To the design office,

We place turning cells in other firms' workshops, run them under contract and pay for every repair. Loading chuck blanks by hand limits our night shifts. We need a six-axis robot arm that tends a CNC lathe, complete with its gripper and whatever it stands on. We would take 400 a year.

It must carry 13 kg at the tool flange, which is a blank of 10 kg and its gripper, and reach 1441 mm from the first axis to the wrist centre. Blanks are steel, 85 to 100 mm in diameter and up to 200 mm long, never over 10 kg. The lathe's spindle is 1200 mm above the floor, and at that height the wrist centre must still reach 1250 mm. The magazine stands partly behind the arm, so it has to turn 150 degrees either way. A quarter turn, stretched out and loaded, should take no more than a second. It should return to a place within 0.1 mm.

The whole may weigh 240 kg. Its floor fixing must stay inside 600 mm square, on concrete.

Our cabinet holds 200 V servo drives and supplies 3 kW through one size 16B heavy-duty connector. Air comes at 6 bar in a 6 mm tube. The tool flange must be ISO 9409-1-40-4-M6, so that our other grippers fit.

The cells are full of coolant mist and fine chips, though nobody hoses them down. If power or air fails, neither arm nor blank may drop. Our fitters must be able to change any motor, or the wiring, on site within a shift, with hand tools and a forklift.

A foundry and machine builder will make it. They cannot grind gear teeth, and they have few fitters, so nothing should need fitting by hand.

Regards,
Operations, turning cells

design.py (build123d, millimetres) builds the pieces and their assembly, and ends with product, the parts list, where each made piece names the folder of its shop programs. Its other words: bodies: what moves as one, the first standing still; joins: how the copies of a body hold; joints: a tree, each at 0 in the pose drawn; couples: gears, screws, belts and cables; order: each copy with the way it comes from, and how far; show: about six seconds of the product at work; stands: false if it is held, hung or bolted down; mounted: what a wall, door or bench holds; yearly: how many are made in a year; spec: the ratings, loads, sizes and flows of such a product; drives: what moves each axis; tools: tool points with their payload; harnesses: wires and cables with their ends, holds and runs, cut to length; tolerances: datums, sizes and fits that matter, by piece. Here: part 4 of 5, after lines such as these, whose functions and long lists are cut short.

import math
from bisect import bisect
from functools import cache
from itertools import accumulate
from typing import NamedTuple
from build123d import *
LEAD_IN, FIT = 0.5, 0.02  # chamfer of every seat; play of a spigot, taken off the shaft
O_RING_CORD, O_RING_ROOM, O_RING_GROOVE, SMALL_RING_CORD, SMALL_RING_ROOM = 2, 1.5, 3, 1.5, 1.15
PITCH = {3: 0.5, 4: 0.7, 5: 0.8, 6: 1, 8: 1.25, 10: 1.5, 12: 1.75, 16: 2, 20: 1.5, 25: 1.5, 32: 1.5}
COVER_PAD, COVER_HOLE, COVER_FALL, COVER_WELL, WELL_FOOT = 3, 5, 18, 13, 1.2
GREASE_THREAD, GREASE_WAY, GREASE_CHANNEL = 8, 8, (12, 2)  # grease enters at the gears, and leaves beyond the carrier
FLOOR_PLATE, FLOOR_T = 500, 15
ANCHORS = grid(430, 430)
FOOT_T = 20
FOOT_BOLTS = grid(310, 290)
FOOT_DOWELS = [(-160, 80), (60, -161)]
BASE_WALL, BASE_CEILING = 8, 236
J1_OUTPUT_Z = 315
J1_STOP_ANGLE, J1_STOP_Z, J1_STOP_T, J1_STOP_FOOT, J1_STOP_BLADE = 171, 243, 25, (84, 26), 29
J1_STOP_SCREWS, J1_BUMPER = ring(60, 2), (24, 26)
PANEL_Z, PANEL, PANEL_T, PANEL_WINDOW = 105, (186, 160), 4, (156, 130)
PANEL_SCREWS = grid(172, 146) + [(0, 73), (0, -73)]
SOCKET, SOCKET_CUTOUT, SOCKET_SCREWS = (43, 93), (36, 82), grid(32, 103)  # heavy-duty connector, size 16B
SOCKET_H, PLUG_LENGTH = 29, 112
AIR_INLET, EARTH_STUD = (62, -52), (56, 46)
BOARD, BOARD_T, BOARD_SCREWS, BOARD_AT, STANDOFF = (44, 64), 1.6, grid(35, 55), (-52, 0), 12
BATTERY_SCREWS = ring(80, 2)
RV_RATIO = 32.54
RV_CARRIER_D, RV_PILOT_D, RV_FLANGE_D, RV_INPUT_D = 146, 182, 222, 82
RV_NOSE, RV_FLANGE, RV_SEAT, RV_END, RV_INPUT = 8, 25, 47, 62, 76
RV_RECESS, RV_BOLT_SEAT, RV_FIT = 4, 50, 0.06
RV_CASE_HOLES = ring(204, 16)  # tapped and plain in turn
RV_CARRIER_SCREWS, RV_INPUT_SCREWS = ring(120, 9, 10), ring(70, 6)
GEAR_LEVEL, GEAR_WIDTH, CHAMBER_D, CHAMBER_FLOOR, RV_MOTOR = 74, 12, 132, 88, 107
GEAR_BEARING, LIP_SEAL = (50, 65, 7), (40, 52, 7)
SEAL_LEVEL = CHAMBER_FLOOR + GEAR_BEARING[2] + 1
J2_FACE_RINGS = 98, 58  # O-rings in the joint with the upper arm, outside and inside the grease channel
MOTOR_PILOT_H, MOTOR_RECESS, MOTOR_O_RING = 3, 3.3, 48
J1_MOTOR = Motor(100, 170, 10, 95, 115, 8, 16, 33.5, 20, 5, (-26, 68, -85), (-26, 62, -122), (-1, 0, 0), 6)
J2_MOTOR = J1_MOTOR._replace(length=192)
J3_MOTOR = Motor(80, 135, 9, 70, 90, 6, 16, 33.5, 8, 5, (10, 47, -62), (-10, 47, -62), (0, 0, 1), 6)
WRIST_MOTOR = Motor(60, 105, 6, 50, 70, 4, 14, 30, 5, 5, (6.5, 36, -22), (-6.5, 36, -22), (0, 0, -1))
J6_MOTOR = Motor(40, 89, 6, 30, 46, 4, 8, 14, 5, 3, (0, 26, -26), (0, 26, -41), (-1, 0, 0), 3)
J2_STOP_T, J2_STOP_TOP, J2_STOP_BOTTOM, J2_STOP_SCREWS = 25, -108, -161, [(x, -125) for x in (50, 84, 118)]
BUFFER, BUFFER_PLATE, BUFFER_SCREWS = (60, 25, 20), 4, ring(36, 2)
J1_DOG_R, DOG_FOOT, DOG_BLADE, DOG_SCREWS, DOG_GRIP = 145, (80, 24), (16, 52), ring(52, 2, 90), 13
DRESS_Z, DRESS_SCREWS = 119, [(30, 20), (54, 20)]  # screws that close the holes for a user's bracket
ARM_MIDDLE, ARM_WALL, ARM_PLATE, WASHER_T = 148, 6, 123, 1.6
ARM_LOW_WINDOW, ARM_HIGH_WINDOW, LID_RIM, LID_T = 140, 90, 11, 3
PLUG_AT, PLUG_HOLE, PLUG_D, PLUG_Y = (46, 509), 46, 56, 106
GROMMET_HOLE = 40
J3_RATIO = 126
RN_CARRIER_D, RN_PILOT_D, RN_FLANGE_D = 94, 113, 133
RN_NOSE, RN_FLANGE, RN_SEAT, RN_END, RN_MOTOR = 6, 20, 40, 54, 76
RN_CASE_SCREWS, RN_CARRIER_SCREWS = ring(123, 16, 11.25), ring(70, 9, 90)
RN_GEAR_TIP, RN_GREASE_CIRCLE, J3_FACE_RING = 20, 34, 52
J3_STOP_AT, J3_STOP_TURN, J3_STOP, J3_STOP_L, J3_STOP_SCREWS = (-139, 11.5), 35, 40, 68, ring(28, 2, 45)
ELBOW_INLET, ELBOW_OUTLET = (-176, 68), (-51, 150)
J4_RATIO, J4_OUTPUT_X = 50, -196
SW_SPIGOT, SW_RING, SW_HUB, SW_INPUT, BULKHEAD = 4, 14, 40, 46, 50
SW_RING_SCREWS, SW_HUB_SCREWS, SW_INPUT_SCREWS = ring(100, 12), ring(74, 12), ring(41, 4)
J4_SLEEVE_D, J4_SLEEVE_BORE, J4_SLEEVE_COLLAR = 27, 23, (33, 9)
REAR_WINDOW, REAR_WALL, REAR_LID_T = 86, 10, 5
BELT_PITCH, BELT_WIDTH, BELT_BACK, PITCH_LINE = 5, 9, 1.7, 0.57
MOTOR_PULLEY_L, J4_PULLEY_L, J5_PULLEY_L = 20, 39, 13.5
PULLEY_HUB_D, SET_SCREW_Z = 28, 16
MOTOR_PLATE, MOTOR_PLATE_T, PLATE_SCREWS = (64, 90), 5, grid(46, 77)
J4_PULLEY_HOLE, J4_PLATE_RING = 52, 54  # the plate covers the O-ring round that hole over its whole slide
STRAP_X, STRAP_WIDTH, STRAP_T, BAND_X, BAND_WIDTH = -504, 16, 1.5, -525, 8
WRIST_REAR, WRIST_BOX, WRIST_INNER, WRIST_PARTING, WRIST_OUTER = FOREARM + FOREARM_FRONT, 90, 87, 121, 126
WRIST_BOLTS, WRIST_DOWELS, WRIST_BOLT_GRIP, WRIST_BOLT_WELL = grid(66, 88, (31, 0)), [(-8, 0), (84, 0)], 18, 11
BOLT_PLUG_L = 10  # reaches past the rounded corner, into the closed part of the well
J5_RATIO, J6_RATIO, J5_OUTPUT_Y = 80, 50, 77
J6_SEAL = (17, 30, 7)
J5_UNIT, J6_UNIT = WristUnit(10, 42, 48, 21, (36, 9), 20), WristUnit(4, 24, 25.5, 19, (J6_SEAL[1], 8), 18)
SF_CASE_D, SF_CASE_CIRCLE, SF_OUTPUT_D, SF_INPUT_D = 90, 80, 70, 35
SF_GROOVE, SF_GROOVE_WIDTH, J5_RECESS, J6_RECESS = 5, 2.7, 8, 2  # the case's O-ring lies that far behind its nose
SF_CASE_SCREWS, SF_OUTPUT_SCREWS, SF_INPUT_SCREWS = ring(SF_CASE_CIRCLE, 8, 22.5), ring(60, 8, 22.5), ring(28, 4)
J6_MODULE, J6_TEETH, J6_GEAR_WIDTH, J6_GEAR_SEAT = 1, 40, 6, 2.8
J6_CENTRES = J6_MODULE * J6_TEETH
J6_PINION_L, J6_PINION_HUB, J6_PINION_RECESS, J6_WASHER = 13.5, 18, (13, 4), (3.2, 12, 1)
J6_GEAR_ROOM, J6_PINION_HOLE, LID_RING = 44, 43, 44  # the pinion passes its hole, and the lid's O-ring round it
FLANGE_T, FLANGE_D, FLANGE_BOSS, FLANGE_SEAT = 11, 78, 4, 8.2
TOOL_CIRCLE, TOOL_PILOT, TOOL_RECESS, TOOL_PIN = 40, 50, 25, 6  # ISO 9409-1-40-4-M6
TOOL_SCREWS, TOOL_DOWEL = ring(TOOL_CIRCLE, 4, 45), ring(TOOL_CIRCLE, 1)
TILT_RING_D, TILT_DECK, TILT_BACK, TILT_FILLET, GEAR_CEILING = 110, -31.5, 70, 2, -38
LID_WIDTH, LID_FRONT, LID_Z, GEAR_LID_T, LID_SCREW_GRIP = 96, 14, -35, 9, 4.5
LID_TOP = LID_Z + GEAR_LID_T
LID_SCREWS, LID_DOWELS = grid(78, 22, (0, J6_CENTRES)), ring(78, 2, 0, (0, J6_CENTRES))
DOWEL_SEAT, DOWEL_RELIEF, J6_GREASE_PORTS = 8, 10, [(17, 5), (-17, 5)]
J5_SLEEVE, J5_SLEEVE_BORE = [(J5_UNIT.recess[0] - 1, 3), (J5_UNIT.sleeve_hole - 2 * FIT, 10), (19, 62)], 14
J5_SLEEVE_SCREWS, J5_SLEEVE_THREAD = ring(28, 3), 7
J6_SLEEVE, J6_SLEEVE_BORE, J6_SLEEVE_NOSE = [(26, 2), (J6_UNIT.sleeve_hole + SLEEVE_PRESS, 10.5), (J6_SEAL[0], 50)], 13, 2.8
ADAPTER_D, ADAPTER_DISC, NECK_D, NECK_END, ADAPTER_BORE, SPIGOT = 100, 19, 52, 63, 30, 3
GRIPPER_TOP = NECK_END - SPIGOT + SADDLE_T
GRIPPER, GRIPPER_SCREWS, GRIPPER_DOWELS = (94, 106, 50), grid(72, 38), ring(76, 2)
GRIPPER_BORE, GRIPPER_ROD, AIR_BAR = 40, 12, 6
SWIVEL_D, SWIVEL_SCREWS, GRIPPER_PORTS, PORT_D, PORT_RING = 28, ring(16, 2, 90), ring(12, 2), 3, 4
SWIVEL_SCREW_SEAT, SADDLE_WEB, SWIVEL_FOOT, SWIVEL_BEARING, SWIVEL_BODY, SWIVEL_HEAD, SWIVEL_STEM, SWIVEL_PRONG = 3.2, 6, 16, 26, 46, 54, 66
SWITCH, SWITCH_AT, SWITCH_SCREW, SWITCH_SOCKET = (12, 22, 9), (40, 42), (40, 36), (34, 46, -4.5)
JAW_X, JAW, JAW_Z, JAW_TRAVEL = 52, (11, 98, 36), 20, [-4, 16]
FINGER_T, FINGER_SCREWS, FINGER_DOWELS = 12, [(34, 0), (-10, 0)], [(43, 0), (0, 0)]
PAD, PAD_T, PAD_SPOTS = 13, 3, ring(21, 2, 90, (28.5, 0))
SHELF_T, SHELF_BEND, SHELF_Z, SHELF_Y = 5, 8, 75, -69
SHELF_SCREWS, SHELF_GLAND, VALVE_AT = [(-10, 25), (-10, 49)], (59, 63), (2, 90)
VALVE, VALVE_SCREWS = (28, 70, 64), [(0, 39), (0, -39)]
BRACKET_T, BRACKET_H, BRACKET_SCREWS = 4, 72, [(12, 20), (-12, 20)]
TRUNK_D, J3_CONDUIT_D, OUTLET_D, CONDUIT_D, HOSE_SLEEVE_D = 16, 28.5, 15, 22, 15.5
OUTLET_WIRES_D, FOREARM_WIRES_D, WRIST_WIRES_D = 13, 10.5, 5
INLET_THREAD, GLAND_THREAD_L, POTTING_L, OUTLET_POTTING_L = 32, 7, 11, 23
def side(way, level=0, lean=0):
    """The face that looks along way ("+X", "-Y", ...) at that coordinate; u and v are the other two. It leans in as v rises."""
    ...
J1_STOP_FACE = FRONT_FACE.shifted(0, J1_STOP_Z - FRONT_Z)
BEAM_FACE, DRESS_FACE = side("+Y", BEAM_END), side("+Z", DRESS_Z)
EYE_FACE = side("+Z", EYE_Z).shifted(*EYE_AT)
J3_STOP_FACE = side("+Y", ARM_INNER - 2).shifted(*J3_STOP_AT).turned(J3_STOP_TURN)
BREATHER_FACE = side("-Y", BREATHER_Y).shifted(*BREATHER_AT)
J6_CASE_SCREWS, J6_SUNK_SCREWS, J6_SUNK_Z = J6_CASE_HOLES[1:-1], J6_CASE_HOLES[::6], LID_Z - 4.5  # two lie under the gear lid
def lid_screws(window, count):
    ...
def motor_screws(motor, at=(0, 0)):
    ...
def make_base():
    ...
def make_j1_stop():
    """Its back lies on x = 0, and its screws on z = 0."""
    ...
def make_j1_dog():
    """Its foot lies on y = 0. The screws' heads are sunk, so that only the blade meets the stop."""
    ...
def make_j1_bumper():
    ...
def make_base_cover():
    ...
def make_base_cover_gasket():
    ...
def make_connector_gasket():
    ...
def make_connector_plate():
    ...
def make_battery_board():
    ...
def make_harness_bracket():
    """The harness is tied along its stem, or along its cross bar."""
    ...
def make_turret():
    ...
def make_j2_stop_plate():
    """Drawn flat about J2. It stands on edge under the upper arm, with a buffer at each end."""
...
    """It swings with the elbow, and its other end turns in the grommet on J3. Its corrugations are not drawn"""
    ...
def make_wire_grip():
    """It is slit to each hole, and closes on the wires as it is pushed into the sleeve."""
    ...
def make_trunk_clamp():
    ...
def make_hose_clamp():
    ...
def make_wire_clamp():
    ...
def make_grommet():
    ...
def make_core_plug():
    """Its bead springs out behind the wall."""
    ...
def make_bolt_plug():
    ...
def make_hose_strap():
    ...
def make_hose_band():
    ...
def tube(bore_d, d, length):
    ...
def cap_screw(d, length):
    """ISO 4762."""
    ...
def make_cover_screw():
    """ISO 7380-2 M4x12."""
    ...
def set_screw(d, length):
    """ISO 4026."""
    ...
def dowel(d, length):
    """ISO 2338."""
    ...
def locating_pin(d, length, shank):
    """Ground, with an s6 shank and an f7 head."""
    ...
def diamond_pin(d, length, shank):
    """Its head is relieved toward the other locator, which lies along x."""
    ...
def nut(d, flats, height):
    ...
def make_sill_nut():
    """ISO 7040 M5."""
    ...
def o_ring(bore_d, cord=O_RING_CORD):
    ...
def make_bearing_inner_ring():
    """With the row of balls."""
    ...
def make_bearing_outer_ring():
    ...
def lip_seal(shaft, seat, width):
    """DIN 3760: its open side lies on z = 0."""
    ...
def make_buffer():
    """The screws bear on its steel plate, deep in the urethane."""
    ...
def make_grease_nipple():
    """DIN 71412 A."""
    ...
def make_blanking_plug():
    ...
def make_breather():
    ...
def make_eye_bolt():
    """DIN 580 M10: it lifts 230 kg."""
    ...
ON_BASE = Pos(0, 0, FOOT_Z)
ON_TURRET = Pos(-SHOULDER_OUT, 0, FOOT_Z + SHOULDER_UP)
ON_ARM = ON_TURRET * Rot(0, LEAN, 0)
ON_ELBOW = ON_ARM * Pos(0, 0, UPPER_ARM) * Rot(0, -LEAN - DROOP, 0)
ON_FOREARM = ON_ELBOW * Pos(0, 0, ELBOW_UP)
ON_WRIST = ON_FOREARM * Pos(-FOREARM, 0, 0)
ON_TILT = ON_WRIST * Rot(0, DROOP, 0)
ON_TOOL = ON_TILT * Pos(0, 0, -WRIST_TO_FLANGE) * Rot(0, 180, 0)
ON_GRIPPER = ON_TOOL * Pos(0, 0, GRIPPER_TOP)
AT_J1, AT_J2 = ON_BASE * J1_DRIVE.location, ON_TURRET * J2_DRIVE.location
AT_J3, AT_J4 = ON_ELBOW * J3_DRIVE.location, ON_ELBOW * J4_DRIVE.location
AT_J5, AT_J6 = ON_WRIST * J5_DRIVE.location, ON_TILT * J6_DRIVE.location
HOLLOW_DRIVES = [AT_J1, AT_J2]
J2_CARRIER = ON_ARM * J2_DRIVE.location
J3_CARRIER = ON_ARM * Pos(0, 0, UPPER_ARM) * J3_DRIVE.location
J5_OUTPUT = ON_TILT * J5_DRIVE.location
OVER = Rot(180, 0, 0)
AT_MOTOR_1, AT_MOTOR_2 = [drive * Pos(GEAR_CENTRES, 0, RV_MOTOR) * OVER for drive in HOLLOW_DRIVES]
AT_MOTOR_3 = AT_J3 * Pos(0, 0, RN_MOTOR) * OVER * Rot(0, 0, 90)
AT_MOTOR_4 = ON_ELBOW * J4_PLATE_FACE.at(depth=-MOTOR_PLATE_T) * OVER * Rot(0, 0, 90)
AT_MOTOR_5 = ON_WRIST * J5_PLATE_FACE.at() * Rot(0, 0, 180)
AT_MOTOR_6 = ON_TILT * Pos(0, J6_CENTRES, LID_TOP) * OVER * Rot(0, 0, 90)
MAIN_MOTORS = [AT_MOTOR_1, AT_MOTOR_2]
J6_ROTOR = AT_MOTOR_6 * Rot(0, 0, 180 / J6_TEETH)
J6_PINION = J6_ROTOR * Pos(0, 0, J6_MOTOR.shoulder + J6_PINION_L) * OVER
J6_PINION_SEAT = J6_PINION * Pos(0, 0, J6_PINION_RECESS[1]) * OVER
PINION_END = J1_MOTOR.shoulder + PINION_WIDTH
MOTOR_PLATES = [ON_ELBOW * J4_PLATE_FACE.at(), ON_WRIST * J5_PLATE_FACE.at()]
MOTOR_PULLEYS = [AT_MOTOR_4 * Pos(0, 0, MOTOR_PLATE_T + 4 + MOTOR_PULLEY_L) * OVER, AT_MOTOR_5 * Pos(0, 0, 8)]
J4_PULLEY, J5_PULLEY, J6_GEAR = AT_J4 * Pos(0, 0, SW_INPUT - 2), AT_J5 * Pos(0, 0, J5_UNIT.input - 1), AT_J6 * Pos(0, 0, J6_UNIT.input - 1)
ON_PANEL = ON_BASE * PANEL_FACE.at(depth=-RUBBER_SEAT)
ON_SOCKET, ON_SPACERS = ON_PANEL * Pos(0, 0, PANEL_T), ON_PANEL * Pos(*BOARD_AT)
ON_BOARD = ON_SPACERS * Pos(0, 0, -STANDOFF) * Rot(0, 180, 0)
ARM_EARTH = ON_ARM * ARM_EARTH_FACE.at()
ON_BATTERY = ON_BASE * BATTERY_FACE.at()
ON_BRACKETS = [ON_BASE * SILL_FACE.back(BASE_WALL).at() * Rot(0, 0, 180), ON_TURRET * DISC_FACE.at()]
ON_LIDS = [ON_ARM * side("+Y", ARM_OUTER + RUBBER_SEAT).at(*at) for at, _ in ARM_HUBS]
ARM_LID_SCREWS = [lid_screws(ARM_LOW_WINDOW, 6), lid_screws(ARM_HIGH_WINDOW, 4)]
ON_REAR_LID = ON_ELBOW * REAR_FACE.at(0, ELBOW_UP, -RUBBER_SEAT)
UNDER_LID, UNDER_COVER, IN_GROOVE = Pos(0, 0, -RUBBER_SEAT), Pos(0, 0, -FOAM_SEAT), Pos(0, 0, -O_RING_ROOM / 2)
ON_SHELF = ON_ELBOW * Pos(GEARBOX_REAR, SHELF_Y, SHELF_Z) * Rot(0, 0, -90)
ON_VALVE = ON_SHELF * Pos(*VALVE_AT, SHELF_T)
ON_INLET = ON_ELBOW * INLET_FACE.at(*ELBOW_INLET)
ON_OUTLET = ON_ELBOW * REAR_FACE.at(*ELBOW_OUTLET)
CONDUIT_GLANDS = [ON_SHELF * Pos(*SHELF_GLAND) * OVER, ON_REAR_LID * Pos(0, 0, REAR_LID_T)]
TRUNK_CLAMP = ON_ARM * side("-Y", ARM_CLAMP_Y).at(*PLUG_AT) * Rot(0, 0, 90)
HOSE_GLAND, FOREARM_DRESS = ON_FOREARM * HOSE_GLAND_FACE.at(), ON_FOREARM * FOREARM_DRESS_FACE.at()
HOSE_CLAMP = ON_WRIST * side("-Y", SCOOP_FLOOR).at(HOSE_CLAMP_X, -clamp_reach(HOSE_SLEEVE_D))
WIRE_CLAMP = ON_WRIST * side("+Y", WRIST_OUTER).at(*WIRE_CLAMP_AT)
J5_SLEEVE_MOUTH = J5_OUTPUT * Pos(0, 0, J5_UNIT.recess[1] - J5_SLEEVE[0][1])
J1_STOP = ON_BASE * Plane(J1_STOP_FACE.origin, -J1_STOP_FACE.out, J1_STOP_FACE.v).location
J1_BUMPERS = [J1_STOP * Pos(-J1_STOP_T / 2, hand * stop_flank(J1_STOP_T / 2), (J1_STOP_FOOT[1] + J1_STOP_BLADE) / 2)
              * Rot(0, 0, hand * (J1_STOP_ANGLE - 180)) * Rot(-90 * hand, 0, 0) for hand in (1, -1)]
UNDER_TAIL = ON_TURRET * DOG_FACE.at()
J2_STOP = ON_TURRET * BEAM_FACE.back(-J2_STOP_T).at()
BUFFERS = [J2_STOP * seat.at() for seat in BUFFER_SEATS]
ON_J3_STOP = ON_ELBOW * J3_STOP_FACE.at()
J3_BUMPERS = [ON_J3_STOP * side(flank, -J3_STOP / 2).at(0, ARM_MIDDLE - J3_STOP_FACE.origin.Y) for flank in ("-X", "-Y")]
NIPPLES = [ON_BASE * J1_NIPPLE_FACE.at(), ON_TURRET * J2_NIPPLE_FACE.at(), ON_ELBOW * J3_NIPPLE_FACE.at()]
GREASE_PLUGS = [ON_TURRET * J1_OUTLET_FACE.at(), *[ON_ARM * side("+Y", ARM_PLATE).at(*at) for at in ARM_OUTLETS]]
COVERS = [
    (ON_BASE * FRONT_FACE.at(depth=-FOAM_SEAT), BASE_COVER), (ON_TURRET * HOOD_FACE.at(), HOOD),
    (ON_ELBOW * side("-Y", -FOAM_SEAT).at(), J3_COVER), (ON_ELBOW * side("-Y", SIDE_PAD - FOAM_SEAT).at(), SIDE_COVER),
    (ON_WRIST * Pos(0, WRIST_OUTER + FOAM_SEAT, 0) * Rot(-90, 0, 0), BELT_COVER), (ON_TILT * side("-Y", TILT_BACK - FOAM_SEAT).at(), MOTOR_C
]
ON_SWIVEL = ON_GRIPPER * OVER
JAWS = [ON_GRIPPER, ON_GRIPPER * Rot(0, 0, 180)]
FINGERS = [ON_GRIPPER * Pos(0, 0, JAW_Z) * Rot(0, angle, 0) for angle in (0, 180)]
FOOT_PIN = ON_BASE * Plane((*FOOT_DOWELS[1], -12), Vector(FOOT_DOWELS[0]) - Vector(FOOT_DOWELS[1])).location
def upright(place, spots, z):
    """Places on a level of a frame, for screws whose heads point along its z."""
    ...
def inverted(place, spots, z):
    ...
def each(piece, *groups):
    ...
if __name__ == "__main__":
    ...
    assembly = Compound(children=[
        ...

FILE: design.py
        *each(nut(16, 24, 14.8), upright(Pos(), ANCHORS, FLOOR_T + 3)),  # Anchor nut
        ON_BASE * Pos(*FOOT_DOWELS[0], -12) * dowel(8, 24),  # Foot dowel-1
        FOOT_PIN * diamond_pin(8, 24, 12),  # Foot diamond pin-1
        ON_BASE * make_base(),  # Base-1
        *each(cap_screw(16, 40), upright(ON_BASE, FOOT_BOLTS, FOOT_T + 3)),  # Foot bolt
        ON_PANEL * UNDER_LID * make_connector_gasket(),  # Connector gasket-1
        ON_PANEL * make_connector_plate(),  # Connector plate-1
        *each(cap_screw(5, 12), upright(ON_PANEL, PANEL_SCREWS, PANEL_T)),  # Connector plate screw, thread lock
        ON_SOCKET * make_socket(),  # Socket-1
        *each(cap_screw(4, 8), upright(ON_SOCKET, SOCKET_SCREWS, 4)),  # Socket screw
        ON_SOCKET * Pos(0, 0, SOCKET_H) * make_plug(),  # Plug-1
        ON_PANEL * Pos(*AIR_INLET, PANEL_T) * make_air_union(),  # Air union-1
        ON_PANEL * Pos(*AIR_INLET, -4) * make_union_nut(),  # Union nut-1
        ON_PANEL * Pos(*EARTH_STUD, PANEL_T) * cap_screw(4, 12),  # Earth stud-1
        *each(tube(4.3, 8, 0.5), [ON_PANEL * Pos(*EARTH_STUD, -0.5), ARM_EARTH]),  # Earth lock washer
        ARM_EARTH * Pos(0, 0, 1.3) * cap_screw(4, 8),  # Earth screw-1
        ON_PANEL * Pos(*EARTH_STUD, -4.5) * nut(4, 7, 3.2),  # Earth nut-1
        *each(nut(3, 5.5, STANDOFF), upright(ON_SPACERS, BOARD_SCREWS, -STANDOFF)),  # Board spacer
        ON_BOARD * make_battery_board(),  # Battery board-1
        *each(cap_screw(3, 8), upright(ON_SPACERS, BOARD_SCREWS, PANEL_T), upright(ON_BOARD, BOARD_SCREWS, BOARD_T)),  # Board screw
        ON_BATTERY * make_battery_box(),  # Battery box-1
        *each(cap_screw(4, 12), upright(ON_BATTERY, BATTERY_SCREWS, 4)),  # Battery box screw
        *each(make_harness_bracket(), ON_BRACKETS),  # Harness bracket
        *each(cap_screw(5, 20), inverted(ON_BRACKETS[0], BRACKET_SCREWS, -BASE_WALL)),  # Sill screw
        *each(make_sill_nut(), upright(ON_BRACKETS[0], BRACKET_SCREWS, BRACKET_T)),  # Sill nut
        *each(cap_screw(5, 12), upright(ON_BRACKETS[1], BRACKET_SCREWS, BRACKET_T)),  # Bracket screw, thread lock

        *each(make_hollow_reducer_case(), [AT_J1 * Rot(0, 0, 22.5), AT_J2]),  # Hollow reducer case
        AT_J1 * make_j1_reducer_carrier(),  # J1 reducer carrier-1
        J2_CARRIER * make_j2_reducer_carrier(),  # J2 reducer carrier-1
        *each(make_hollow_reducer_input(), HOLLOW_DRIVES),  # Hollow reducer input
        *each(make_cable_sleeve(), HOLLOW_DRIVES),  # Cable sleeve
        *each(make_centre_gear(), [at * Pos(0, 0, GEAR_LEVEL) for at in HOLLOW_DRIVES]),  # Centre gear
        *each(cap_screw(5, 12), *[upright(at, RV_INPUT_SCREWS, GEAR_LEVEL + GEAR_WIDTH - 5.5) for at in HOLLOW_DRIVES]),  # Centre gear screw, thread lock
        *each(make_bearing_inner_ring(), [at * Pos(0, 0, CHAMBER_FLOOR) for at in HOLLOW_DRIVES]),  # Bearing inner ring
        *each(make_bearing_outer_ring(), [at * Pos(0, 0, CHAMBER_FLOOR) for at in HOLLOW_DRIVES]),  # Bearing outer ring
        *each(lip_seal(*LIP_SEAL), [at * Pos(0, 0, SEAL_LEVEL) for at in HOLLOW_DRIVES]),  # Lip seal
        *each(o_ring(RV_PILOT_D - 4), [at * Pos(0, 0, RV_END + O_RING_ROOM / 2) for at in HOLLOW_DRIVES]),  # Reducer O-ring
        *each(o_ring(MOTOR_O_RING), [at * Pos(0, 0, MOTOR_PILOT_H + O_RING_ROOM / 2) for at in (AT_MOTOR_1, AT_MOTOR_2, AT_MOTOR_3)]),  # Motor O-ring
        *each(make_grease_nipple(), NIPPLES),  # Grease nipple
        *each(set_screw(GREASE_THREAD, 8), GREASE_PLUGS),  # Grease plug
        *each(cap_screw(10, 45), upright(AT_J1, RV_CASE_HOLES[1::2], J1_OUTPUT_Z - BASE_CEILING - 2)),  # J1 case screw
        *each(cap_screw(10, 65), upright(AT_J1, RV_CARRIER_SCREWS, RV_BOLT_SEAT)),  # J1 carrier screw
        *each(cap_screw(10, 35), inverted(AT_J2, RV_CASE_HOLES[1::2], RV_FLANGE)),  # J2 case screw
        *each(tube(10.5, 18, WASHER_T), inverted(J2_CARRIER, RV_CARRIER_SCREWS, RV_MOTOR - ARM_PLATE)),  # J2 carrier washer
        *each(cap_screw(10, 35), inverted(J2_CARRIER, RV_CARRIER_SCREWS, RV_MOTOR - ARM_PLATE - WASHER_T)),  # J2 carrier screw
        AT_MOTOR_1 * make_j1_motor(),  # J1 motor-1
        AT_MOTOR_1 * make_j1_rotor(),  # J1 rotor-1
        AT_MOTOR_2 * make_j2_motor(),  # J2 motor-1
        AT_MOTOR_2 * make_j2_rotor(),  # J2 rotor-1
        *each(cap_screw(8, 20), *[inverted(at, motor_screws(J1_MOTOR), -J1_MOTOR.flange) for at in MAIN_MOTORS]),  # Main motor screw
        *each(make_pinion(), [at * Pos(0, 0, J1_MOTOR.shoulder) for at in MAIN_MOTORS]),  # Pinion
        *each(tube(6.6, 22, 2), [at * Pos(0, 0, PINION_END) for at in MAIN_MOTORS]),  # Pinion washer
        *each(cap_screw(6, 16), [at * Pos(0, 0, PINION_END + 2) for at in MAIN_MOTORS]),  # Pinion screw, thread lock
        ON_TURRET * make_turret(),  # Turret-1
        ON_TURRET * EYE_FACE.at() * make_eye_bolt(),  # Eye bolt-1
        *each(cap_screw(6, 10), [ON_TURRET * DRESS_FACE.at(*at) for at in DRESS_SCREWS], [FOREARM_DRESS]),  # Dress screw, thread lock
        AT_J1 * OVER * make_cable_liner(),  # Cable liner-1
        J1_STOP * make_j1_stop(),  # J1 stop-1
        *each(make_j1_bumper(), J1_BUMPERS),  # J1 bumper
        *each(cap_screw(10, 40), upright(ON_BASE * J1_STOP_FACE.at(), J1_STOP_SCREWS, J1_STOP_T)),  # J1 stop screw
        UNDER_TAIL * side("+X", -J1_STOP_T / 2).at() * make_j1_dog(),  # J1 dog-1
        *each(cap_screw(10, 30), upright(UNDER_TAIL, DOG_SCREWS, DOG_GRIP)),  # J1 dog screw
        J2_STOP * make_j2_stop_plate(),  # J2 stop plate-1
        *each(cap_screw(12, 45), inverted(J2_STOP, J2_STOP_SCREWS, 0)),  # J2 stop screw
        *each(make_buffer(), BUFFERS),  # Stop buffer
        *each(cap_screw(6, 12), *[upright(at, BUFFER_SCREWS, BUFFER_PLATE) for at in BUFFERS]),  # Buffer screw, thread lock
        ON_J3_STOP * make_j3_stop(),  # J3 stop-1
        *each(make_j3_bumper(), J3_BUMPERS),  # J3 bumper
        *each(cap_screw(10, 90), [ON_ELBOW * J3_STOP_FACE.at(*at, -J3_STOP_L) for at in J3_STOP_SCREWS]),  # J3 stop screw

        ON_ARM * make_upper_arm(),  # Upper arm-1
        J2_CARRIER * IN_GROOVE * o_ring(J2_FACE_RINGS[0]),  # J2 outer face O-ring-1
        J2_CARRIER * IN_GROOVE * o_ring(J2_FACE_RINGS[1]),  # J2 inner face O-ring-1
        J3_CARRIER * IN_GROOVE * o_ring(J3_FACE_RING),  # J3 face O-ring-1
        ON_LIDS[0] * make_shoulder_lid(),  # Shoulder lid-1
        ON_LIDS[0] * UNDER_LID * make_shoulder_lid_gasket(),  # Shoulder lid gasket-1
        *each(make_elbow_lid(), [ON_LIDS[1], ON_LIDS[1] * Rot(0, 0, 180)]),  # Elbow lid
        ON_LIDS[1] * UNDER_LID * make_elbow_lid_gasket(),  # Elbow lid gasket-1
        *each(cap_screw(4, 12), *[upright(at, spots, LID_T) for at, spots in zip(ON_LIDS, ARM_LID_SCREWS)]),  # Lid screw, thread lock
        ON_LIDS[1] * make_grommet(),  # Grommet-1
        ON_ARM * side("-Y", PLUG_Y - 1).at(*PLUG_AT) * make_core_plug(),  # Core plug-1
        TRUNK_CLAMP * make_trunk_clamp(),  # Trunk clamp-1
        TRUNK_CLAMP * Pos(0, 0, 1.6) * cap_screw(6, 10),  # Trunk clamp screw, thread lock-1

        ON_ELBOW * make_elbow_housing(),  # Elbow housing-1
        AT_J3 * make_j3_reducer_case(),  # J3 reducer case-1
        J3_CARRIER * make_j3_reducer_carrier(),  # J3 reducer carrier-1
        AT_J3 * Rot(0, 0, -90) * make_j3_input_gear(),  # J3 input gear-1
        AT_J3 * Pos(0, 0, RN_GEAR_TIP) * OVER * cap_screw(6, 35),  # J3 gear screw, thread lock-1
        AT_J3 * Pos(0, 0, RN_END + O_RING_ROOM / 2) * o_ring(RN_PILOT_D - 4),  # J3 O-ring-1
        *each(cap_screw(5, 30), inverted(AT_J3, RN_CASE_SCREWS, RN_FLANGE)),  # J3 case screw
        *each(tube(8.4, 15, WASHER_T), inverted(J3_CARRIER, RN_CARRIER_SCREWS, RV_MOTOR - ARM_PLATE)),  # J3 carrier washer
        *each(cap_screw(8, 30), inverted(J3_CARRIER, RN_CARRIER_SCREWS, RV_MOTOR - ARM_PLATE - WASHER_T)),  # J3 carrier screw
        AT_MOTOR_3 * make_j3_motor(),  # J3 motor-1
        AT_MOTOR_3 * make_j3_rotor(),  # J3 rotor-1
        *each(cap_screw(6, 20), inverted(AT_MOTOR_3, motor_screws(J3_MOTOR), -J3_MOTOR.flange)),  # J3 motor screw
        ON_REAR_LID * make_rear_lid(),  # Rear lid-1
        ON_REAR_LID * UNDER_LID * make_rear_lid_gasket(),  # Rear lid gasket-1
        *each(cap_screw(4, 16), upright(ON_REAR_LID, lid_screws(REAR_WINDOW, 4), REAR_LID_T)),  # Rear lid screw, thread lock
        ON_SHELF * make_valve_shelf(),  # Valve shelf-1
        *each(cap_screw(5, 12), [ON_SHELF * side("+Y", SHELF_T).at(*at) for at in SHELF_SCREWS]),  # Shelf screw, thread lock
        ON_VALVE * make_valve(),  # Valve-1
        *each(cap_screw(4, 8), upright(ON_VALVE, VALVE_SCREWS, 4)),  # Valve screw
        ON_INLET * make_inlet_gland(),  # Inlet gland-1
        ON_OUTLET * make_outlet_gland(),  # Outlet gland-1
        ON_ELBOW * BREATHER_FACE.at() * make_breather(),  # Breather-1
        *each(make_conduit_gland(), CONDUIT_GLANDS),  # Conduit gland
        ON_INLET * potting(J3_CONDUIT_D, TRUNK_D, POTTING_L),  # Inlet potting-1
        ON_ELBOW * Rot(0, -math.degrees(math.atan2(*ELBOW_INLET[::-1])), 0) * make_j3_conduit(),  # J3 conduit-1
        ON_OUTLET * potting(OUTLET_D, OUTLET_WIRES_D, OUTLET_POTTING_L),  # Outlet potting-1
        *each(potting(CONDUIT_D, FOREARM_WIRES_D, POTTING_L), CONDUIT_GLANDS),  # Conduit potting

        AT_J4 * make_j4_reducer_hub(),  # J4 reducer hub-1
        AT_J4 * make_j4_reducer_ring(),  # J4 reducer ring-1
        AT_J4 * make_j4_wave_generator(),  # J4 wave generator-1
        *each(cap_screw(4, 20), upright(AT_J4, SW_HUB_SCREWS, BULKHEAD)),  # J4 hub screw
        *each(cap_screw(4, 20), upright(AT_J4, SW_RING_SCREWS, SW_RING)),  # J4 ring screw
        AT_J4 * Pos(0, 0, -SW_SPIGOT - 0.3 - J4_SLEEVE_COLLAR[1]) * make_j4_sleeve(),  # J4 sleeve-1
        J4_PULLEY * make_j4_pulley(),  # J4 pulley-1
        *each(cap_screw(4, 45), upright(J4_PULLEY, SW_INPUT_SCREWS, J4_PULLEY_L)),  # J4 pulley screw, thread lock
        J4_PULLEY * Pos(0, 0, J4_PULLEY_L - 1 - BELT_WIDTH) * make_j4_belt(),  # J4 belt-1
        *each(make_wrist_motor(), [AT_MOTOR_4, AT_MOTOR_5]),  # Wrist motor
        *each(make_wrist_rotor(), [AT_MOTOR_4, AT_MOTOR_5]),  # Wrist rotor
        *each(make_motor_plate(), MOTOR_PLATES),  # Motor plate
        *each(cap_screw(4, 10), *[inverted(at, motor_screws(WRIST_MOTOR), -WRIST_MOTOR.flange) for at in (AT_MOTOR_4, AT_MOTOR_5)]),  # Wrist motor screw
        *each(cap_screw(4, 12), *[upright(at, PLATE_SCREWS, MOTOR_PLATE_T) for at in MOTOR_PLATES]),  # Motor plate screw, thread lock
        MOTOR_PLATES[0] * IN_GROOVE * o_ring(J4_PLATE_RING),  # J4 plate O-ring-1
        AT_MOTOR_4 * Pos(0, 0, SMALL_RING_ROOM / 2) * o_ring(WRIST_MOTOR.pilot, SMALL_RING_CORD),  # J4 motor O-ring-1
        *each(make_motor_pulley(), MOTOR_PULLEYS),  # Motor pulley
        *each(set_screw(4, 6), [at * side("-X", (FIT - WRIST_MOTOR.shaft) / 2 - 6).at(0, SET_SCREW_Z) for at in MOTOR_PULLEYS]),  # Pulley set screw, thread lock

        ON_FOREARM * make_forearm(),  # Forearm-1
        ON_FOREARM * Pos(STRAP_X, 0, 0) * make_hose_strap(),  # Hose strap-1
        ON_FOREARM * Pos(BAND_X, 0, 0) * make_hose_band(),  # Hose band-1
        HOSE_GLAND * make_hose_gland(),  # Hose gland-1
        HOSE_CLAMP * make_hose_clamp(),  # Hose clamp-1
        WIRE_CLAMP * make_wire_clamp(),  # Wire clamp-1
        *each(cap_screw(4, 8), [at * Pos(0, 0, 1.6) for at in (HOSE_CLAMP, WIRE_CLAMP)]),  # Clamp screw, thread lock
        ON_WRIST * make_wrist_housing(),  # Wrist housing-1
        ON_WRIST * side("-X", WRIST_REAR + 6).at(*WRIST_DOWELS[0]) * dowel(4, 12),  # Wrist dowel-1
        ON_WRIST * side("-X", WRIST_REAR + 6).at(*WRIST_DOWELS[1]) * diamond_pin(4, 12, 6),  # Wrist diamond pin-1
        *each(cap_screw(6, 30), [ON_WRIST * side("-X", WRIST_REAR - WRIST_BOLT_GRIP).at(*at) for at in WRIST_BOLTS]),  # Wrist bolt
        *each(make_bolt_plug(), [ON_WRIST * side("-X", WRIST_BOX + 1).at(*at) for at in WRIST_BOLTS[::3]]),  # Bolt plug
        AT_J5 * make_j5_reducer_case(),  # J5 reducer case-1
        J5_OUTPUT * make_j5_reducer_output(),  # J5 reducer output-1
        AT_J5 * make_j5_wave_generator(),  # J5 wave generator-1
        *each(o_ring(SF_CASE_D - 4), [at * Pos(0, 0, size.nose + SF_GROOVE) for at, size in ((AT_J5, J5_UNIT), (AT_J6, J6_UNIT))]),  # Wrist O-ring
        *each(cap_screw(4, 16), upright(AT_J5, SF_CASE_SCREWS, WRIST_OUTER - J5_OUTPUT_Y)),  # J5 case screw
        *each(cap_screw(4, 16), inverted(J5_OUTPUT, SF_OUTPUT_SCREWS, TILT_BACK - J5_OUTPUT_Y)),  # J5 output screw
        J5_PULLEY * make_j5_pulley(),  # J5 pulley-1
        *each(cap_screw(3, 20), upright(J5_PULLEY, SF_INPUT_SCREWS, J5_PULLEY_L)),  # J5 pulley screw, thread lock
        J5_PULLEY * Pos(0, 0, J5_PULLEY_L - 1 - BELT_WIDTH) * make_j5_belt(),  # J5 belt-1

        ON_TILT * make_tilting_body(),  # Tilting body-1
        AT_J6 * Rot(0, 0, 22.5) * make_j6_reducer_case(),  # J6 reducer case-1
        AT_J6 * make_j6_reducer_output(),  # J6 reducer output-1
        AT_J6 * make_j6_wave_generator(),  # J6 wave generator-1
        J6_GEAR * make_j6_gear(),  # J6 gear-1
        *each(cap_screw(3, 8), upright(J6_GEAR, SF_INPUT_SCREWS, J6_GEAR_SEAT)),  # J6 gear screw, thread lock
        ON_TILT * Pos(0, J6_CENTRES, LID_Z) * IN_GROOVE * o_ring(LID_RING),  # Gear lid O-ring-1
        ON_TILT * Pos(0, 0, LID_Z) * make_gear_lid(),  # Gear lid-1
        *each(cap_screw(4, 12), upright(ON_TILT, LID_SCREWS, LID_Z + LID_SCREW_GRIP)),  # Gear lid screw, thread lock
        *each(make_blanking_plug(), upright(ON_TILT, J6_GREASE_PORTS, TILT_DECK)),  # J6 grease plug
        AT_J6 * Pos(0, 0, J6_UNIT.recess[1]) * OVER * lip_seal(*J6_SEAL),  # J6 lip seal-1
        AT_MOTOR_6 * Pos(0, 0, SMALL_RING_ROOM / 2) * o_ring(J6_MOTOR.pilot, SMALL_RING_CORD),  # J6 motor O-ring-1
        ON_TILT * Pos(*LID_DOWELS[0], LID_Z - 4.5) * locating_pin(4, 8, 4.5),  # Lid dowel-1
        ON_TILT * Pos(*LID_DOWELS[1], LID_Z - 4.5) * diamond_pin(4, 8, 4.5),  # Lid diamond pin-1
        *each(cap_screw(4, 20), upright(ON_TILT, J6_CASE_SCREWS, TILT_DECK)),  # J6 case screw
        *each(cap_screw(4, 12), upright(ON_TILT, J6_SUNK_SCREWS, J6_SUNK_Z)),  # J6 sunk case screw
        J5_SLEEVE_MOUTH * make_j5_sleeve(),  # J5 sleeve-1

        *each(cap_screw(3, 8), inverted(J5_SLEEVE_MOUTH, J5_SLEEVE_SCREWS, 0)),  # J5 sleeve screw, thread lock
        J5_SLEEVE_MOUTH * make_wire_grip(),  # Wire grip-1
        ON_TILT * Pos(0, 0, TILT_DECK + J6_SLEEVE[0][1]) * OVER * make_j6_sleeve(),  # J6 sleeve-1
        AT_MOTOR_6 * make_j6_motor(),  # J6 motor-1
        J6_ROTOR * make_j6_rotor(),  # J6 rotor-1
        J6_PINION * make_j6_pinion(),  # J6 pinion-1
        J6_PINION_SEAT * tube(*J6_WASHER),  # J6 pinion washer-1
        J6_PINION_SEAT * Pos(0, 0, J6_WASHER[2]) * cap_screw(3, 8),  # J6 pinion screw, thread lock-1
        *each(cap_screw(4, 10), inverted(AT_MOTOR_6, motor_screws(J6_MOTOR), -J6_MOTOR.flange)),  # J6 motor screw
        ON_TOOL * OVER * make_tool_flange(),  # Tool flange-1
        *each(cap_screw(4, 10), upright(ON_TOOL, SF_OUTPUT_SCREWS, -FLANGE_SEAT)),  # Flange screw, thread lock

        ON_TOOL * Pos(0, 0, -SPIGOT) * make_gripper_adapter(),  # Gripper adapter-1
        ON_TOOL * Pos(*TOOL_DOWEL[0], 6) * OVER * diamond_pin(TOOL_PIN, 12, 6),  # Tool diamond pin-1
        ON_TOOL * Pos(*TOOL_DOWEL[0], NECK_END - 6) * dowel(TOOL_PIN, 12),  # Tool dowel-1
        ON_TOOL * Pos(0, 0, NECK_END - SPIGOT) * make_gripper_saddle(),  # Gripper saddle-1
        *each(cap_screw(6, 80), upright(ON_TOOL, TOOL_SCREWS, GRIPPER_TOP - 14)),  # Tool screw
        ON_GRIPPER * make_gripper_body(),  # Gripper body-1
        ON_GRIPPER * Pos(*GRIPPER_DOWELS[0], -6) * locating_pin(4, 12, 6),  # Gripper dowel-1
        ON_GRIPPER * Pos(*GRIPPER_DOWELS[1], -6) * diamond_pin(4, 12, 6),  # Gripper diamond pin-1
        ON_SWIVEL * make_holding_valve(),  # Holding valve-1
        *each(o_ring(PORT_RING, SMALL_RING_CORD), *[upright(ON_SWIVEL, GRIPPER_PORTS, z + SMALL_RING_ROOM / 2) for z in (0, SADDLE_WEB, SWIVEL_FOOT)]),  # Port O-ring
        ON_SWIVEL * make_swivel_body(),  # Swivel body-1
        ON_SWIVEL * make_swivel_stem(),  # Swivel stem-1
        *each(cap_screw(3, 20), inverted(ON_SWIVEL, SWIVEL_SCREWS, SWIVEL_SCREW_SEAT)),  # Swivel screw, thread lock
        ON_GRIPPER * make_jaw_switch(),  # Jaw switch-1
        ON_GRIPPER * Pos(*SWITCH_SCREW, -SWITCH[2]) * OVER * cap_screw(3, 16),  # Switch screw, thread lock-1
        *each(make_gripper_jaw(), JAWS),  # Gripper jaw
        *each(cap_screw(5, 55), upright(ON_GRIPPER, GRIPPER_SCREWS, GRIPPER[2] - 5)),  # Gripper screw
        *each(make_finger(), FINGERS),  # Finger
        *each(dowel(4, 12), [at * FINGER_BACK.back(FINGER_T - 6).at(*FINGER_DOWELS[0]) for at in FINGERS]),  # Finger dowel
        *each(diamond_pin(4, 12, 6), [at * FINGER_BACK.back(FINGER_T - 6).at(*FINGER_DOWELS[1]) for at in FINGERS]),  # Finger diamond pin
        *each(make_grip_pad(), [at * flank.at(*pad) for at in FINGERS for flank in VEE_FLANKS for pad in PAD_SPOTS]),  # Grip pad
        *each(cap_screw(6, 20), [at * FINGER_BACK.at(*screw) for at in FINGERS for screw in FINGER_SCREWS]),  # Finger screw

        COVERS[0][0] * make_base_cover(),  # Base cover-1
        COVERS[1][0] * make_shoulder_hood(),  # Shoulder hood-1
        COVERS[2][0] * make_elbow_motor_cover(),  # Elbow motor cover-1
        COVERS[3][0] * make_elbow_side_cover(),  # Elbow side cover-1
        COVERS[4][0] * make_belt_cover(),  # Belt cover-1
        COVERS[5][0] * make_motor_cap(),  # Motor cap-1
        COVERS[0][0] * UNDER_COVER * make_base_cover_gasket(),  # Base cover gasket-1
        COVERS[2][0] * UNDER_COVER * make_motor_cover_gasket(),  # Motor cover gasket-1
        COVERS[3][0] * UNDER_COVER * make_side_cover_gasket(),  # Side cover gasket-1
        COVERS[4][0] * UNDER_COVER * make_belt_cover_gasket(),  # Belt cover gasket-1
        COVERS[5][0] * UNDER_COVER * make_motor_cap_gasket(),  # Motor cap gasket-1
        ON_TILT * Pos(0, 0, LID_TOP) * make_motor_cap_sill(),  # Motor cap sill-1
        *each(make_cover_screw(), *[upright(at, cover.screws, COVER_PAD) for at, cover in COVERS]),  # Cover screw
    ])


# ---------------------------------------------------------------- Pieces

def copies(name, last, first=1):
    return [f"{name}-{k}" for k in range(first, last + 1)]


def locators(joint, k=1):
    return [f"{joint} dowel-{k}", f"{joint} diamond pin-{k}"]


def spot(place, x=0, y=0, z=0):
    """A point of a frame, in the product's frame."""
    return [round(v, 3) for v in (place * Pos(x, y, z)).position]


def way(place, x=0, y=0, z=1):
    """A direction of a frame, in the product's frame."""
    return [round(v, 6) for v in (place * Pos(x, y, z)).position - place.position]


def threads(spots, d, start, end):
    return [{"male": False, "d": d, "pitch": PITCH[d], "from": [*at, start], "to": [*at, end]} for at in spots]


def shaft_thread(motor):
    return threads([(0, 0)], motor.shaft_thread, motor.shaft_length, motor.shaft_length - 3 * motor.shaft_thread)


def stud(d, length, pitch=None):
    return [{"male": True, "d": d, "pitch": pitch or PITCH[d], "from": [0, 0, 0], "to": [0, 0, -length]}]


def unit(name, material, finish, grams, tapped=()):
    return {"bought": name, "material": material, "finish": finish, "grams": grams, **({"threads": tapped} if tapped else {})}


def servo(rating, brake):
    return f"AC servo motor 200 V {rating}, with 24 V holding brake {brake} N m, shaft seal and absolute multi-turn encoder"


YELLOW, BLACK = "#ecd01e", "#25272b"
MADE = [
    ("mild steel S235", f"{BLACK} paint", ["Floor plate", "Column", "Top plate", "Lower gusset", "Upper gusset"]),
    ("structural steel S355", f"{BLACK} paint", ["J1 stop", "J1 dog", "J2 stop plate"]),
    ("ductile iron", f"{BLACK} paint", ["Base"]),
    ("ductile iron", f"{YELLOW} paint", ["Turret"]),
    ("aluminium A356", f"{YELLOW} paint", ["Upper arm", "Elbow housing", "Forearm"]),  # all A356 comes from the foundry in T6
    ("aluminium A356", f"{BLACK} paint", ["Wrist housing", "Tilting body"]),
    ("aluminium 5052-H32", f"{YELLOW} paint", ["Shoulder lid", "Elbow lid", "Rear lid"]),
    ("aluminium 5052-H32", f"{BLACK} paint", ["Valve shelf"]),
    ("PC-ABS", f"{YELLOW} plastic", ["Shoulder hood", "Elbow motor cover"]),
    ("PC-ABS", f"{BLACK} plastic", ["Base cover", "Elbow side cover", "Belt cover", "Motor cap"]),
    ("mild steel S235", "zinc steel", ["Connector plate", "Harness bracket", "Motor plate"]),
    ("mild steel S235", "blackened steel", ["Gear lid"]),
    ("case-hardening steel 16MnCr5", "steel", ["Centre gear", "Pinion", "J6 gear", "J6 pinion"]),
    ("alloy steel 42CrMo4", "steel", ["Cable sleeve"]),
    ("alloy steel 42CrMo4", "blackened steel", ["Tool flange", "J6 sleeve"]),
    ("aluminium 7075-T6", "aluminium", ["Finger"]),
    ("aluminium 6061-T6", "aluminium", ["Motor pulley", "J4 pulley", "J5 pulley", "J5 sleeve", "Gripper adapter", "Gripper saddle", "J3 stop"]),
    ("acetal (POM)", "black plastic", ["J4 sleeve", "Cable liner"]),
    ("rubber NBR", "black rubber", ["J1 bumper", "J3 bumper", "Connector gasket", "Shoulder lid gasket", "Elbow lid gasket", "Rear lid gasket"]),
    ("foam", "black rubber", ["Base cover gasket", "Motor cover gasket", "Side cover gasket", "Belt cover gasket", "Motor cap gasket", "Motor cap sill"]),
    ("FR4", "green", ["Battery board"]),
]
STANDARD = {  # cap screws are of class 12.9
    "ISO4762 M3x8": ["Board screw", "J5 sleeve screw, thread lock", "J6 gear screw, thread lock", "J6 pinion screw, thread lock"],
    "ISO4762 M3x16": ["Switch screw, thread lock"],
    "ISO4762 M3x20": ["J5 pulley screw, thread lock", "Swivel screw, thread lock"],
    "ISO4762 M4x8": ["Socket screw", "Earth screw", "Valve screw", "Clamp screw, thread lock"],
    "ISO4762 M4x10": ["Wrist motor screw", "J6 motor screw", "Flange screw, thread lock"],
    "ISO4762 M4x12": ["Earth stud", "Battery box screw", "Lid screw, thread lock", "Motor plate screw, thread lock", "Gear lid screw, thread lock"],
    "ISO4762 M4x16": ["J5 case screw", "J5 output screw", "Rear lid screw, thread lock"],
    "ISO4762 M4x20": ["J4 hub screw", "J4 ring screw", "J6 case screw"],
    "ISO4762 M4x45": ["J4 pulley screw, thread lock"],
    "ISO4762 M5x12": ["Connector plate screw, thread lock", "Bracket screw, thread lock", "Centre gear screw, thread lock", "Shelf screw, thread lock"],
    "ISO4762 M5x20": ["Sill screw"],
    "ISO4762 M5x30": ["J3 case screw"],
    "ISO4762 M5x55": ["Gripper screw"],
    "ISO4762 M6x10": ["Trunk clamp screw, thread lock", "Dress screw, thread lock"],
    "ISO4762 M6x12": ["Buffer screw, thread lock"],
    "ISO4762 M6x16": ["Pinion screw, thread lock"],
    "ISO4762 M6x20": ["J3 motor screw", "Finger screw"],
    "ISO4762 M6x30": ["Wrist bolt"],
    "ISO4762 M6x35": ["J3 gear screw, thread lock"],
    "ISO4762 M6x80": ["Tool screw"],
    "ISO4762 M8x20": ["Main motor screw"],
    "ISO4762 M8x30": ["J3 carrier screw"],
    "ISO4762 M10x30": ["J1 dog screw"],
    "ISO4762 M10x35": ["J2 case screw", "J2 carrier screw"],
    "ISO4762 M10x40": ["J1 stop screw"],
    "ISO4762 M10x45": ["J1 case screw"],
    "ISO4762 M10x65": ["J1 carrier screw"],
    "ISO4762 M10x90": ["J3 stop screw"],
    "ISO4762 M12x45": ["J2 stop screw"],
    "ISO4762 M16x40": ["Foot bolt"],
    "ISO4026 M4x6": ["Pulley set screw, thread lock"],
    "ISO4026 M8x8": ["Grease plug"],  # set with thread sealant
    "ISO4032 M4": ["Earth nut"],
    "ISO7040 M5": ["Sill nut"],
    "ISO4032 M16": ["Anchor nut"],
    "ISO7089 M16": ["Washer M16"],
    "ROD M16x55": ["Anchor"],
    "ISO2338 4x12": ["Wrist dowel", "Finger dowel"],
    "ISO2338 6x12": ["Tool dowel"],
    "ISO2338 8x24": ["Foot dowel"],
    "ORING 4x1.5": ["Port O-ring"],
    "ORING 30x1.5": ["J6 motor O-ring"],
    "ORING 44x2": ["Gear lid O-ring"],
    "ORING 48x2": ["Motor O-ring"],
    "ORING 50x1.5": ["J4 motor O-ring"],
    "ORING 52x2": ["J3 face O-ring"],
    "ORING 54x2": ["J4 plate O-ring"],
    "ORING 58x2": ["J2 inner face O-ring"],
    "ORING 86x2": ["Wrist O-ring"],
    "ORING 98x2": ["J2 outer face O-ring"],
    "ORING 109x2": ["J3 O-ring"],
    "ORING 178x2": ["Reducer O-ring"],
}
MOTOR_1, MOTOR_2 = servo("1.5 kW 4.8 N m, 5000 rpm at most", 8), servo("2 kW 6.4 N m, 5000 rpm at most", 8)
MOTOR_3 = servo("1 kW 3.2 N m, 6000 rpm at most", 3.8)
MOTOR_4, MOTOR_6 = servo("200 W 0.64 N m, 6000 rpm at most", 1.3), servo("100 W 0.32 N m, 6000 rpm at most", 0.38)
# The reducers have the outer diameters, ratios and ratings of their sizes; their lengths and bolt circles are estimates
HOLLOW_REDUCER = f"hollow cycloidal reducer RV-50C, ratio {RV_RATIO}, with angular-contact main bearings"
J3_REDUCER = f"cycloidal reducer RV-25N, ratio {J3_RATIO}, with angular-contact main bearings"
J4_REDUCER, J5_REDUCER, J6_REDUCER = [
    f"hollow strain wave reducer size {size}, {build}, ratio {ratio}, with crossed-roller bearing"
    for size, build, ratio in ((25, "full length", J4_RATIO), (20, "full length", J5_RATIO), (20, "flat", J6_RATIO))
]
CONNECTOR = ("modular heavy-duty connector set, size 16B: inserts of 6 x 40 A, 25 x 10 A and 36 x 4 A in an earthed frame; "
             "bulkhead socket with locking levers, hood plug with gland")
SWIVEL = "face-mounted rotary union on ball bearings: two air passages with push-in fittings for 4 mm hose, and a slip ring of 4 x 2 A"
PARALLEL_GRIPPER = f"pneumatic wide parallel gripper, two cylinders of bore {GRIPPER_BORE} at {AIR_BAR} bar, rack synchronised"
UNITS = {
    "J1 motor": unit(MOTOR_1, "steel", "black paint", 4400),
    "J1 rotor": unit(MOTOR_1, "steel", "steel", 1200, shaft_thread(J1_MOTOR)),
    "J2 motor": unit(MOTOR_2, "steel", "black paint", 5100),
    "J2 rotor": unit(MOTOR_2, "steel", "steel", 1500, shaft_thread(J2_MOTOR)),
    "J3 motor": unit(MOTOR_3, "steel", "black paint", 2700),
    "J3 rotor": unit(MOTOR_3, "steel", "steel", 800, shaft_thread(J3_MOTOR)),
    "Wrist motor": unit(MOTOR_4, "steel", "black paint", 950),
    "Wrist rotor": unit(MOTOR_4, "steel", "steel", 300),
    "J6 motor": unit(MOTOR_6, "steel", "black paint", 490),
    "J6 rotor": unit(MOTOR_6, "steel", "steel", 130, shaft_thread(J6_MOTOR)),
    "Hollow reducer case": unit(HOLLOW_REDUCER, "steel", "blackened steel", 6200, threads(RV_CASE_HOLES[::2], 10, RV_SEAT, RV_FLANGE)),
    "J1 reducer carrier": unit(HOLLOW_REDUCER, "steel", "steel", 7800),
    "J2 reducer carrier": unit(HOLLOW_REDUCER, "steel", "steel", 7800, threads(RV_CARRIER_SCREWS, 10, 0, 24)),
    "Hollow reducer input": unit(HOLLOW_REDUCER, "steel", "steel", 600, threads(RV_INPUT_SCREWS, 5, RV_INPUT, RV_END + 3)),
    "J3 reducer case": unit(J3_REDUCER, "steel", "blackened steel", 1300),
    "J3 reducer carrier": unit(J3_REDUCER, "steel", "steel", 2500, threads(RN_CARRIER_SCREWS, 8, 0, 18)),
    "J3 input gear": unit(J3_REDUCER, "steel", "steel", 110),
    "J4 reducer hub": unit(J4_REDUCER, "steel", "steel", 800, threads(SW_HUB_SCREWS, 4, SW_HUB, SW_HUB - 12)),
    "J4 reducer ring": unit(J4_REDUCER, "steel", "steel", 600),
    "J4 wave generator": unit(J4_REDUCER, "steel", "steel", 400, threads(SW_INPUT_SCREWS, 4, SW_INPUT, SW_INPUT - 11)),
    **{f"{joint} {part}": unit(name, "steel", "steel", grams, tapped)
       for joint, name, size, masses, sleeve in (("J5", J5_REDUCER, J5_UNIT, (480, 480, 140), J5_SLEEVE_SCREWS), ("J6", J6_REDUCER, J6_UNIT, (380, 320, 100), []))
       for grams, (part, tapped) in zip(masses, (("reducer case", threads(SF_CASE_SCREWS, 4, size.back, size.back - 10.5)),
                                                 ("reducer output", threads(SF_OUTPUT_SCREWS, 4, 0, 11)
                                                  + threads(sleeve, 3, size.recess[1], size.recess[1] + J5_SLEEVE_THREAD)),
                                                 ("wave generator", threads(SF_INPUT_SCREWS, 3, size.input, size.input - 8.5))))},
    "J4 belt": unit("toothed belt HTD 360-5M-9", "rubber CR", "black rubber", 13),
    "J5 belt": unit("toothed belt HTD 400-5M-9", "rubber CR", "black rubber", 14),
    "Bearing inner ring": unit("deep-groove ball bearing 6810, 50 x 65 x 7", "steel", "steel", 20),
    "Bearing outer ring": unit("deep-groove ball bearing 6810, 50 x 65 x 7", "steel", "steel", 32),
    "Lip seal": unit("radial shaft seal DIN 3760 40 x 52 x 7", "rubber FKM", "brown rubber", 10),
    "J6 lip seal": unit("radial shaft seal DIN 3760 17 x 30 x 7", "rubber FKM", "brown rubber", 5),
    "Lid dowel": unit("round locating pin 4 x 8, hardened", "steel", "steel", 0.8),
    "Gripper dowel": unit("round locating pin 4 x 12, hardened", "steel", "steel", 1.2),
    "Lid diamond pin": unit("diamond locating pin 4 x 8, hardened", "steel", "steel", 0.7),
    **{f"{joint} diamond pin": unit("diamond locating pin 4 x 12, hardened", "steel", "steel", 1) for joint in ("Wrist", "Gripper", "Finger")},
    "Tool diamond pin": unit("diamond locating pin 6 x 12, hardened", "steel", "steel", 2.3),
    "Foot diamond pin": unit("diamond locating pin 8 x 24, hardened", "steel", "steel", 8),
    "J2 carrier washer": unit("hardened washer ISO 7092 for M10", "steel", "blackened steel", 2.1),
    "J3 carrier washer": unit("hardened washer ISO 7092 for M8", "steel", "blackened steel", 1.5),
    "Cover screw": unit("flanged button head screw ISO 7380-2 M4x12, with a nylon locking patch", "steel", "blackened steel", 1.7, stud(4, 12)),
    "Grip pad": unit(f"serrated carbide gripper pad, {PAD} across flats, M4 stud with a locking patch", "steel", "steel", 4, stud(4, 6)),
    "Earth lock washer": unit("serrated lock washer DIN 6798 A for M4", "steel", "zinc steel", 0.2),
    "Pinion washer": unit("wide washer DIN 440 for M6", "steel", "zinc steel", 5),
    "J6 pinion washer": unit("wide washer 3.2 x 12 x 1", "steel", "zinc steel", 0.8),
    **{name: unit(f"self-sealing cap screw M4x{length}, class 12.9, with an O-ring under its head and a locking patch", "steel", "blackened steel", grams, stud(4, length))
       for name, length, grams in (("J6 case screw", 20, 2.8), ("J6 sunk case screw", 12, 2.1))},
    "Stop buffer": unit("urethane stop block 60 x 25 x 20, 90 Shore A, on a steel plate with two holes", "rubber", "black rubber", 70),
    "J6 grease plug": unit("blanking plug M5 with a sealing ring under its head", "brass", "nickel", 2, stud(5, 4)),
    "Grease nipple": unit("grease nipple DIN 71412 A M8", "steel", "zinc steel", 5, stud(GREASE_THREAD, 6)),
    "Breather": unit("screw-in membrane vent M8, IP67", "stainless steel", "blackened steel", 6, stud(8, 7)),
    "Eye bolt": unit("eye bolt DIN 580 M10", "steel", "zinc steel", 110, stud(10, 17)),
    "Socket": unit(CONNECTOR, "aluminium", "grey paint", 260),
    "Plug": unit(CONNECTOR, "aluminium", "grey paint", 380),
    "Air union": unit("bulkhead push-in union for 6 mm tube, M12x1", "brass", "nickel", 22, stud(12, 12, 1)),
    "Union nut": unit("thin nut M12x1", "brass", "nickel", 4, [{"male": False, "d": 12, "pitch": 1, "from": [0, 0, 0], "to": [0, 0, 4]}]),
    "Board spacer": unit("hexagon spacer M3, tapped through", "brass", "nickel", 1.5, threads([(0, 0)], 3, 0, STANDOFF)),
    "Battery box": unit("panel battery box with two lithium C cells for the encoders, 3.6 V", "ABS", "black plastic", 190),
    "Valve": unit("5/2 solenoid valve, 24 V 2 W, with push-in fittings and silencers", "aluminium", "aluminium", 260),
    "Inlet gland": unit("conduit gland M32x1.5, IP68", "PA6", "black plastic", 22, stud(INLET_THREAD, GLAND_THREAD_L)),
    "Outlet gland": unit("split cable gland M20x1.5 for cables with plugs, IP67", "PA6", "black plastic", 10, stud(20, GLAND_THREAD_L)),
    "Hose gland": unit("conduit gland M20x1.5 with a slit sealing insert for two hoses and a cable", "PA6", "black plastic", 10, stud(20, GLAND_THREAD_L)),
    "Conduit gland": unit("conduit gland M25x1.5, IP68", "PA6", "black plastic", 14, stud(25, GLAND_THREAD_L)),
    **{f"{place} potting": unit("two-part PU potting resin", "resin", "black plastic", grams) for place, grams in (("Inlet", 6), ("Outlet", 3), ("Conduit", 4))},
    "Wire grip": unit(f"slit two-hole cable bush for a bore of {J5_SLEEVE_BORE}", "rubber NBR", "black rubber", 1.5),
    "J3 conduit": unit("corrugated conduit NW23, cut to 445", "PA12", "black plastic", 45),
    "Trunk clamp": unit(f"cushioned cable clamp DIN 3016, {TRUNK_D} mm", "steel", "black rubber", 14),
    "Hose clamp": unit(f"cushioned cable clamp DIN 3016, {HOSE_SLEEVE_D} mm", "steel", "black rubber", 12),
    "Wire clamp": unit(f"cushioned cable clamp DIN 3016, {WRIST_WIRES_D} mm", "steel", "black rubber", 5),
    "Grommet": unit(f"slit lip grommet for a hole of {GROMMET_HOLE}", "rubber NBR", "black rubber", 9),
    "Bolt plug": unit(f"rubber blanking plug for a hole of {WRIST_BOLT_WELL}, shank {BOLT_PLUG_L} long", "rubber NBR", "black rubber", 1.7),
    "Core plug": unit(f"rubber blanking plug for a hole of {PLUG_HOLE}", "rubber NBR", "black rubber", 12),
    "Hose strap": unit("hook-and-loop strap 16 x 600", "fabric", "black fabric", 8),
    "Hose band": unit("hook-and-loop strap 8 x 600", "fabric", "black fabric", 4),
    "Gripper body": unit(PARALLEL_GRIPPER, "aluminium", "aluminium", 850, threads([SWITCH_SCREW], 3, 0, 8)),
    "Gripper jaw": unit(PARALLEL_GRIPPER, "steel", "aluminium", 285,
                        [{"male": False, "d": 6, "pitch": PITCH[6], "from": [*JAW_FACE.point(*at)], "to": [*JAW_FACE.point(*at, JAW[0])]} for at in JAW_SCREWS]),
    "Holding valve": unit("pressure-holding valve: two pilot-operated check valves in a sandwich plate", "aluminium", "aluminium", 28),
    "Swivel body": unit(SWIVEL, "aluminium", "aluminium", 45, threads(SWIVEL_SCREWS, 3, SWIVEL_FOOT, SWIVEL_FOOT + 8)),
    "Swivel stem": unit(SWIVEL, "stainless steel", "steel", 60),
    "Jaw switch": unit("magnetic gripper sensor with two taught switching points, 24 V 20 mA, IP67, M5 socket", "PA6", "black plastic", 6),
}
PIECES = {
    **{name: {"folder": name.lower().replace(" ", "_"), "material": material, "finish": finish}
       for material, finish, names in MADE for name in names},
    **{name: {"bought": size} for size, names in STANDARD.items() for name in names},
    **UNITS,
}

# ---------------------------------------------------------------- Bodies, joins and joints

FACE_RINGS = [f"{place} face O-ring-1" for place in ("J2 outer", "J2 inner", "J3")]
BODIES = {
    "base": ["Floor plate-1", "Base-1"],
    "J1 input": ["Hollow reducer input-1", "Centre gear-1", "Bearing inner ring-1", *copies("Centre gear screw, thread lock", 6)],
    "J1 rotor": ["J1 rotor-1", "Pinion-1", "Pinion washer-1", "Pinion screw, thread lock-1"],
    "turret": [
        "Turret-1", "J1 reducer carrier-1", "Cable sleeve-1", *copies("J1 carrier screw", 9), "Hollow reducer case-2",
        *copies("J2 case screw", 8), "Bearing outer ring-2", "Lip seal-2", "Reducer O-ring-2", "Motor O-ring-2", "J2 motor-1",
        *copies("Main motor screw", 8, 5), "Grease plug-1", "Grease nipple-2", "Eye bolt-1", *copies("Dress screw, thread lock", 2),
        "Cable liner-1", "J1 dog-1", *copies("J1 dog screw", 2), "J2 stop plate-1", *copies("J2 stop screw", 3), *copies("Stop buffer", 2),
        *copies("Buffer screw, thread lock", 4), "Harness bracket-2", *copies("Bracket screw, thread lock", 2), "Shoulder hood-1",
        *copies("Cover screw", 7, 5),
    ],
    "J2 input": ["Hollow reducer input-2", "Centre gear-2", "Bearing inner ring-2", *copies("Centre gear screw, thread lock", 12, 7)],
    "J2 rotor": ["J2 rotor-1", "Pinion-2", "Pinion washer-2", "Pinion screw, thread lock-2"],
    "upper arm": [
        "Upper arm-1", "J2 reducer carrier-1", "Cable sleeve-2", *copies("J2 carrier screw", 9), "Shoulder lid-1", *copies("Elbow lid", 2),
        "Shoulder lid gasket-1", "Elbow lid gasket-1", *copies("Grease plug", 3, 2), *FACE_RINGS,
        *copies("Lid screw, thread lock", 10), "Grommet-1", "Core plug-1", "Trunk clamp-1", "Trunk clamp screw, thread lock-1", "J3 reducer carrier-1",
        *copies("J3 carrier screw", 9), *copies("J2 carrier washer", 9), *copies("J3 carrier washer", 9), "Earth screw-1", "Earth lock washer-2",
    ],
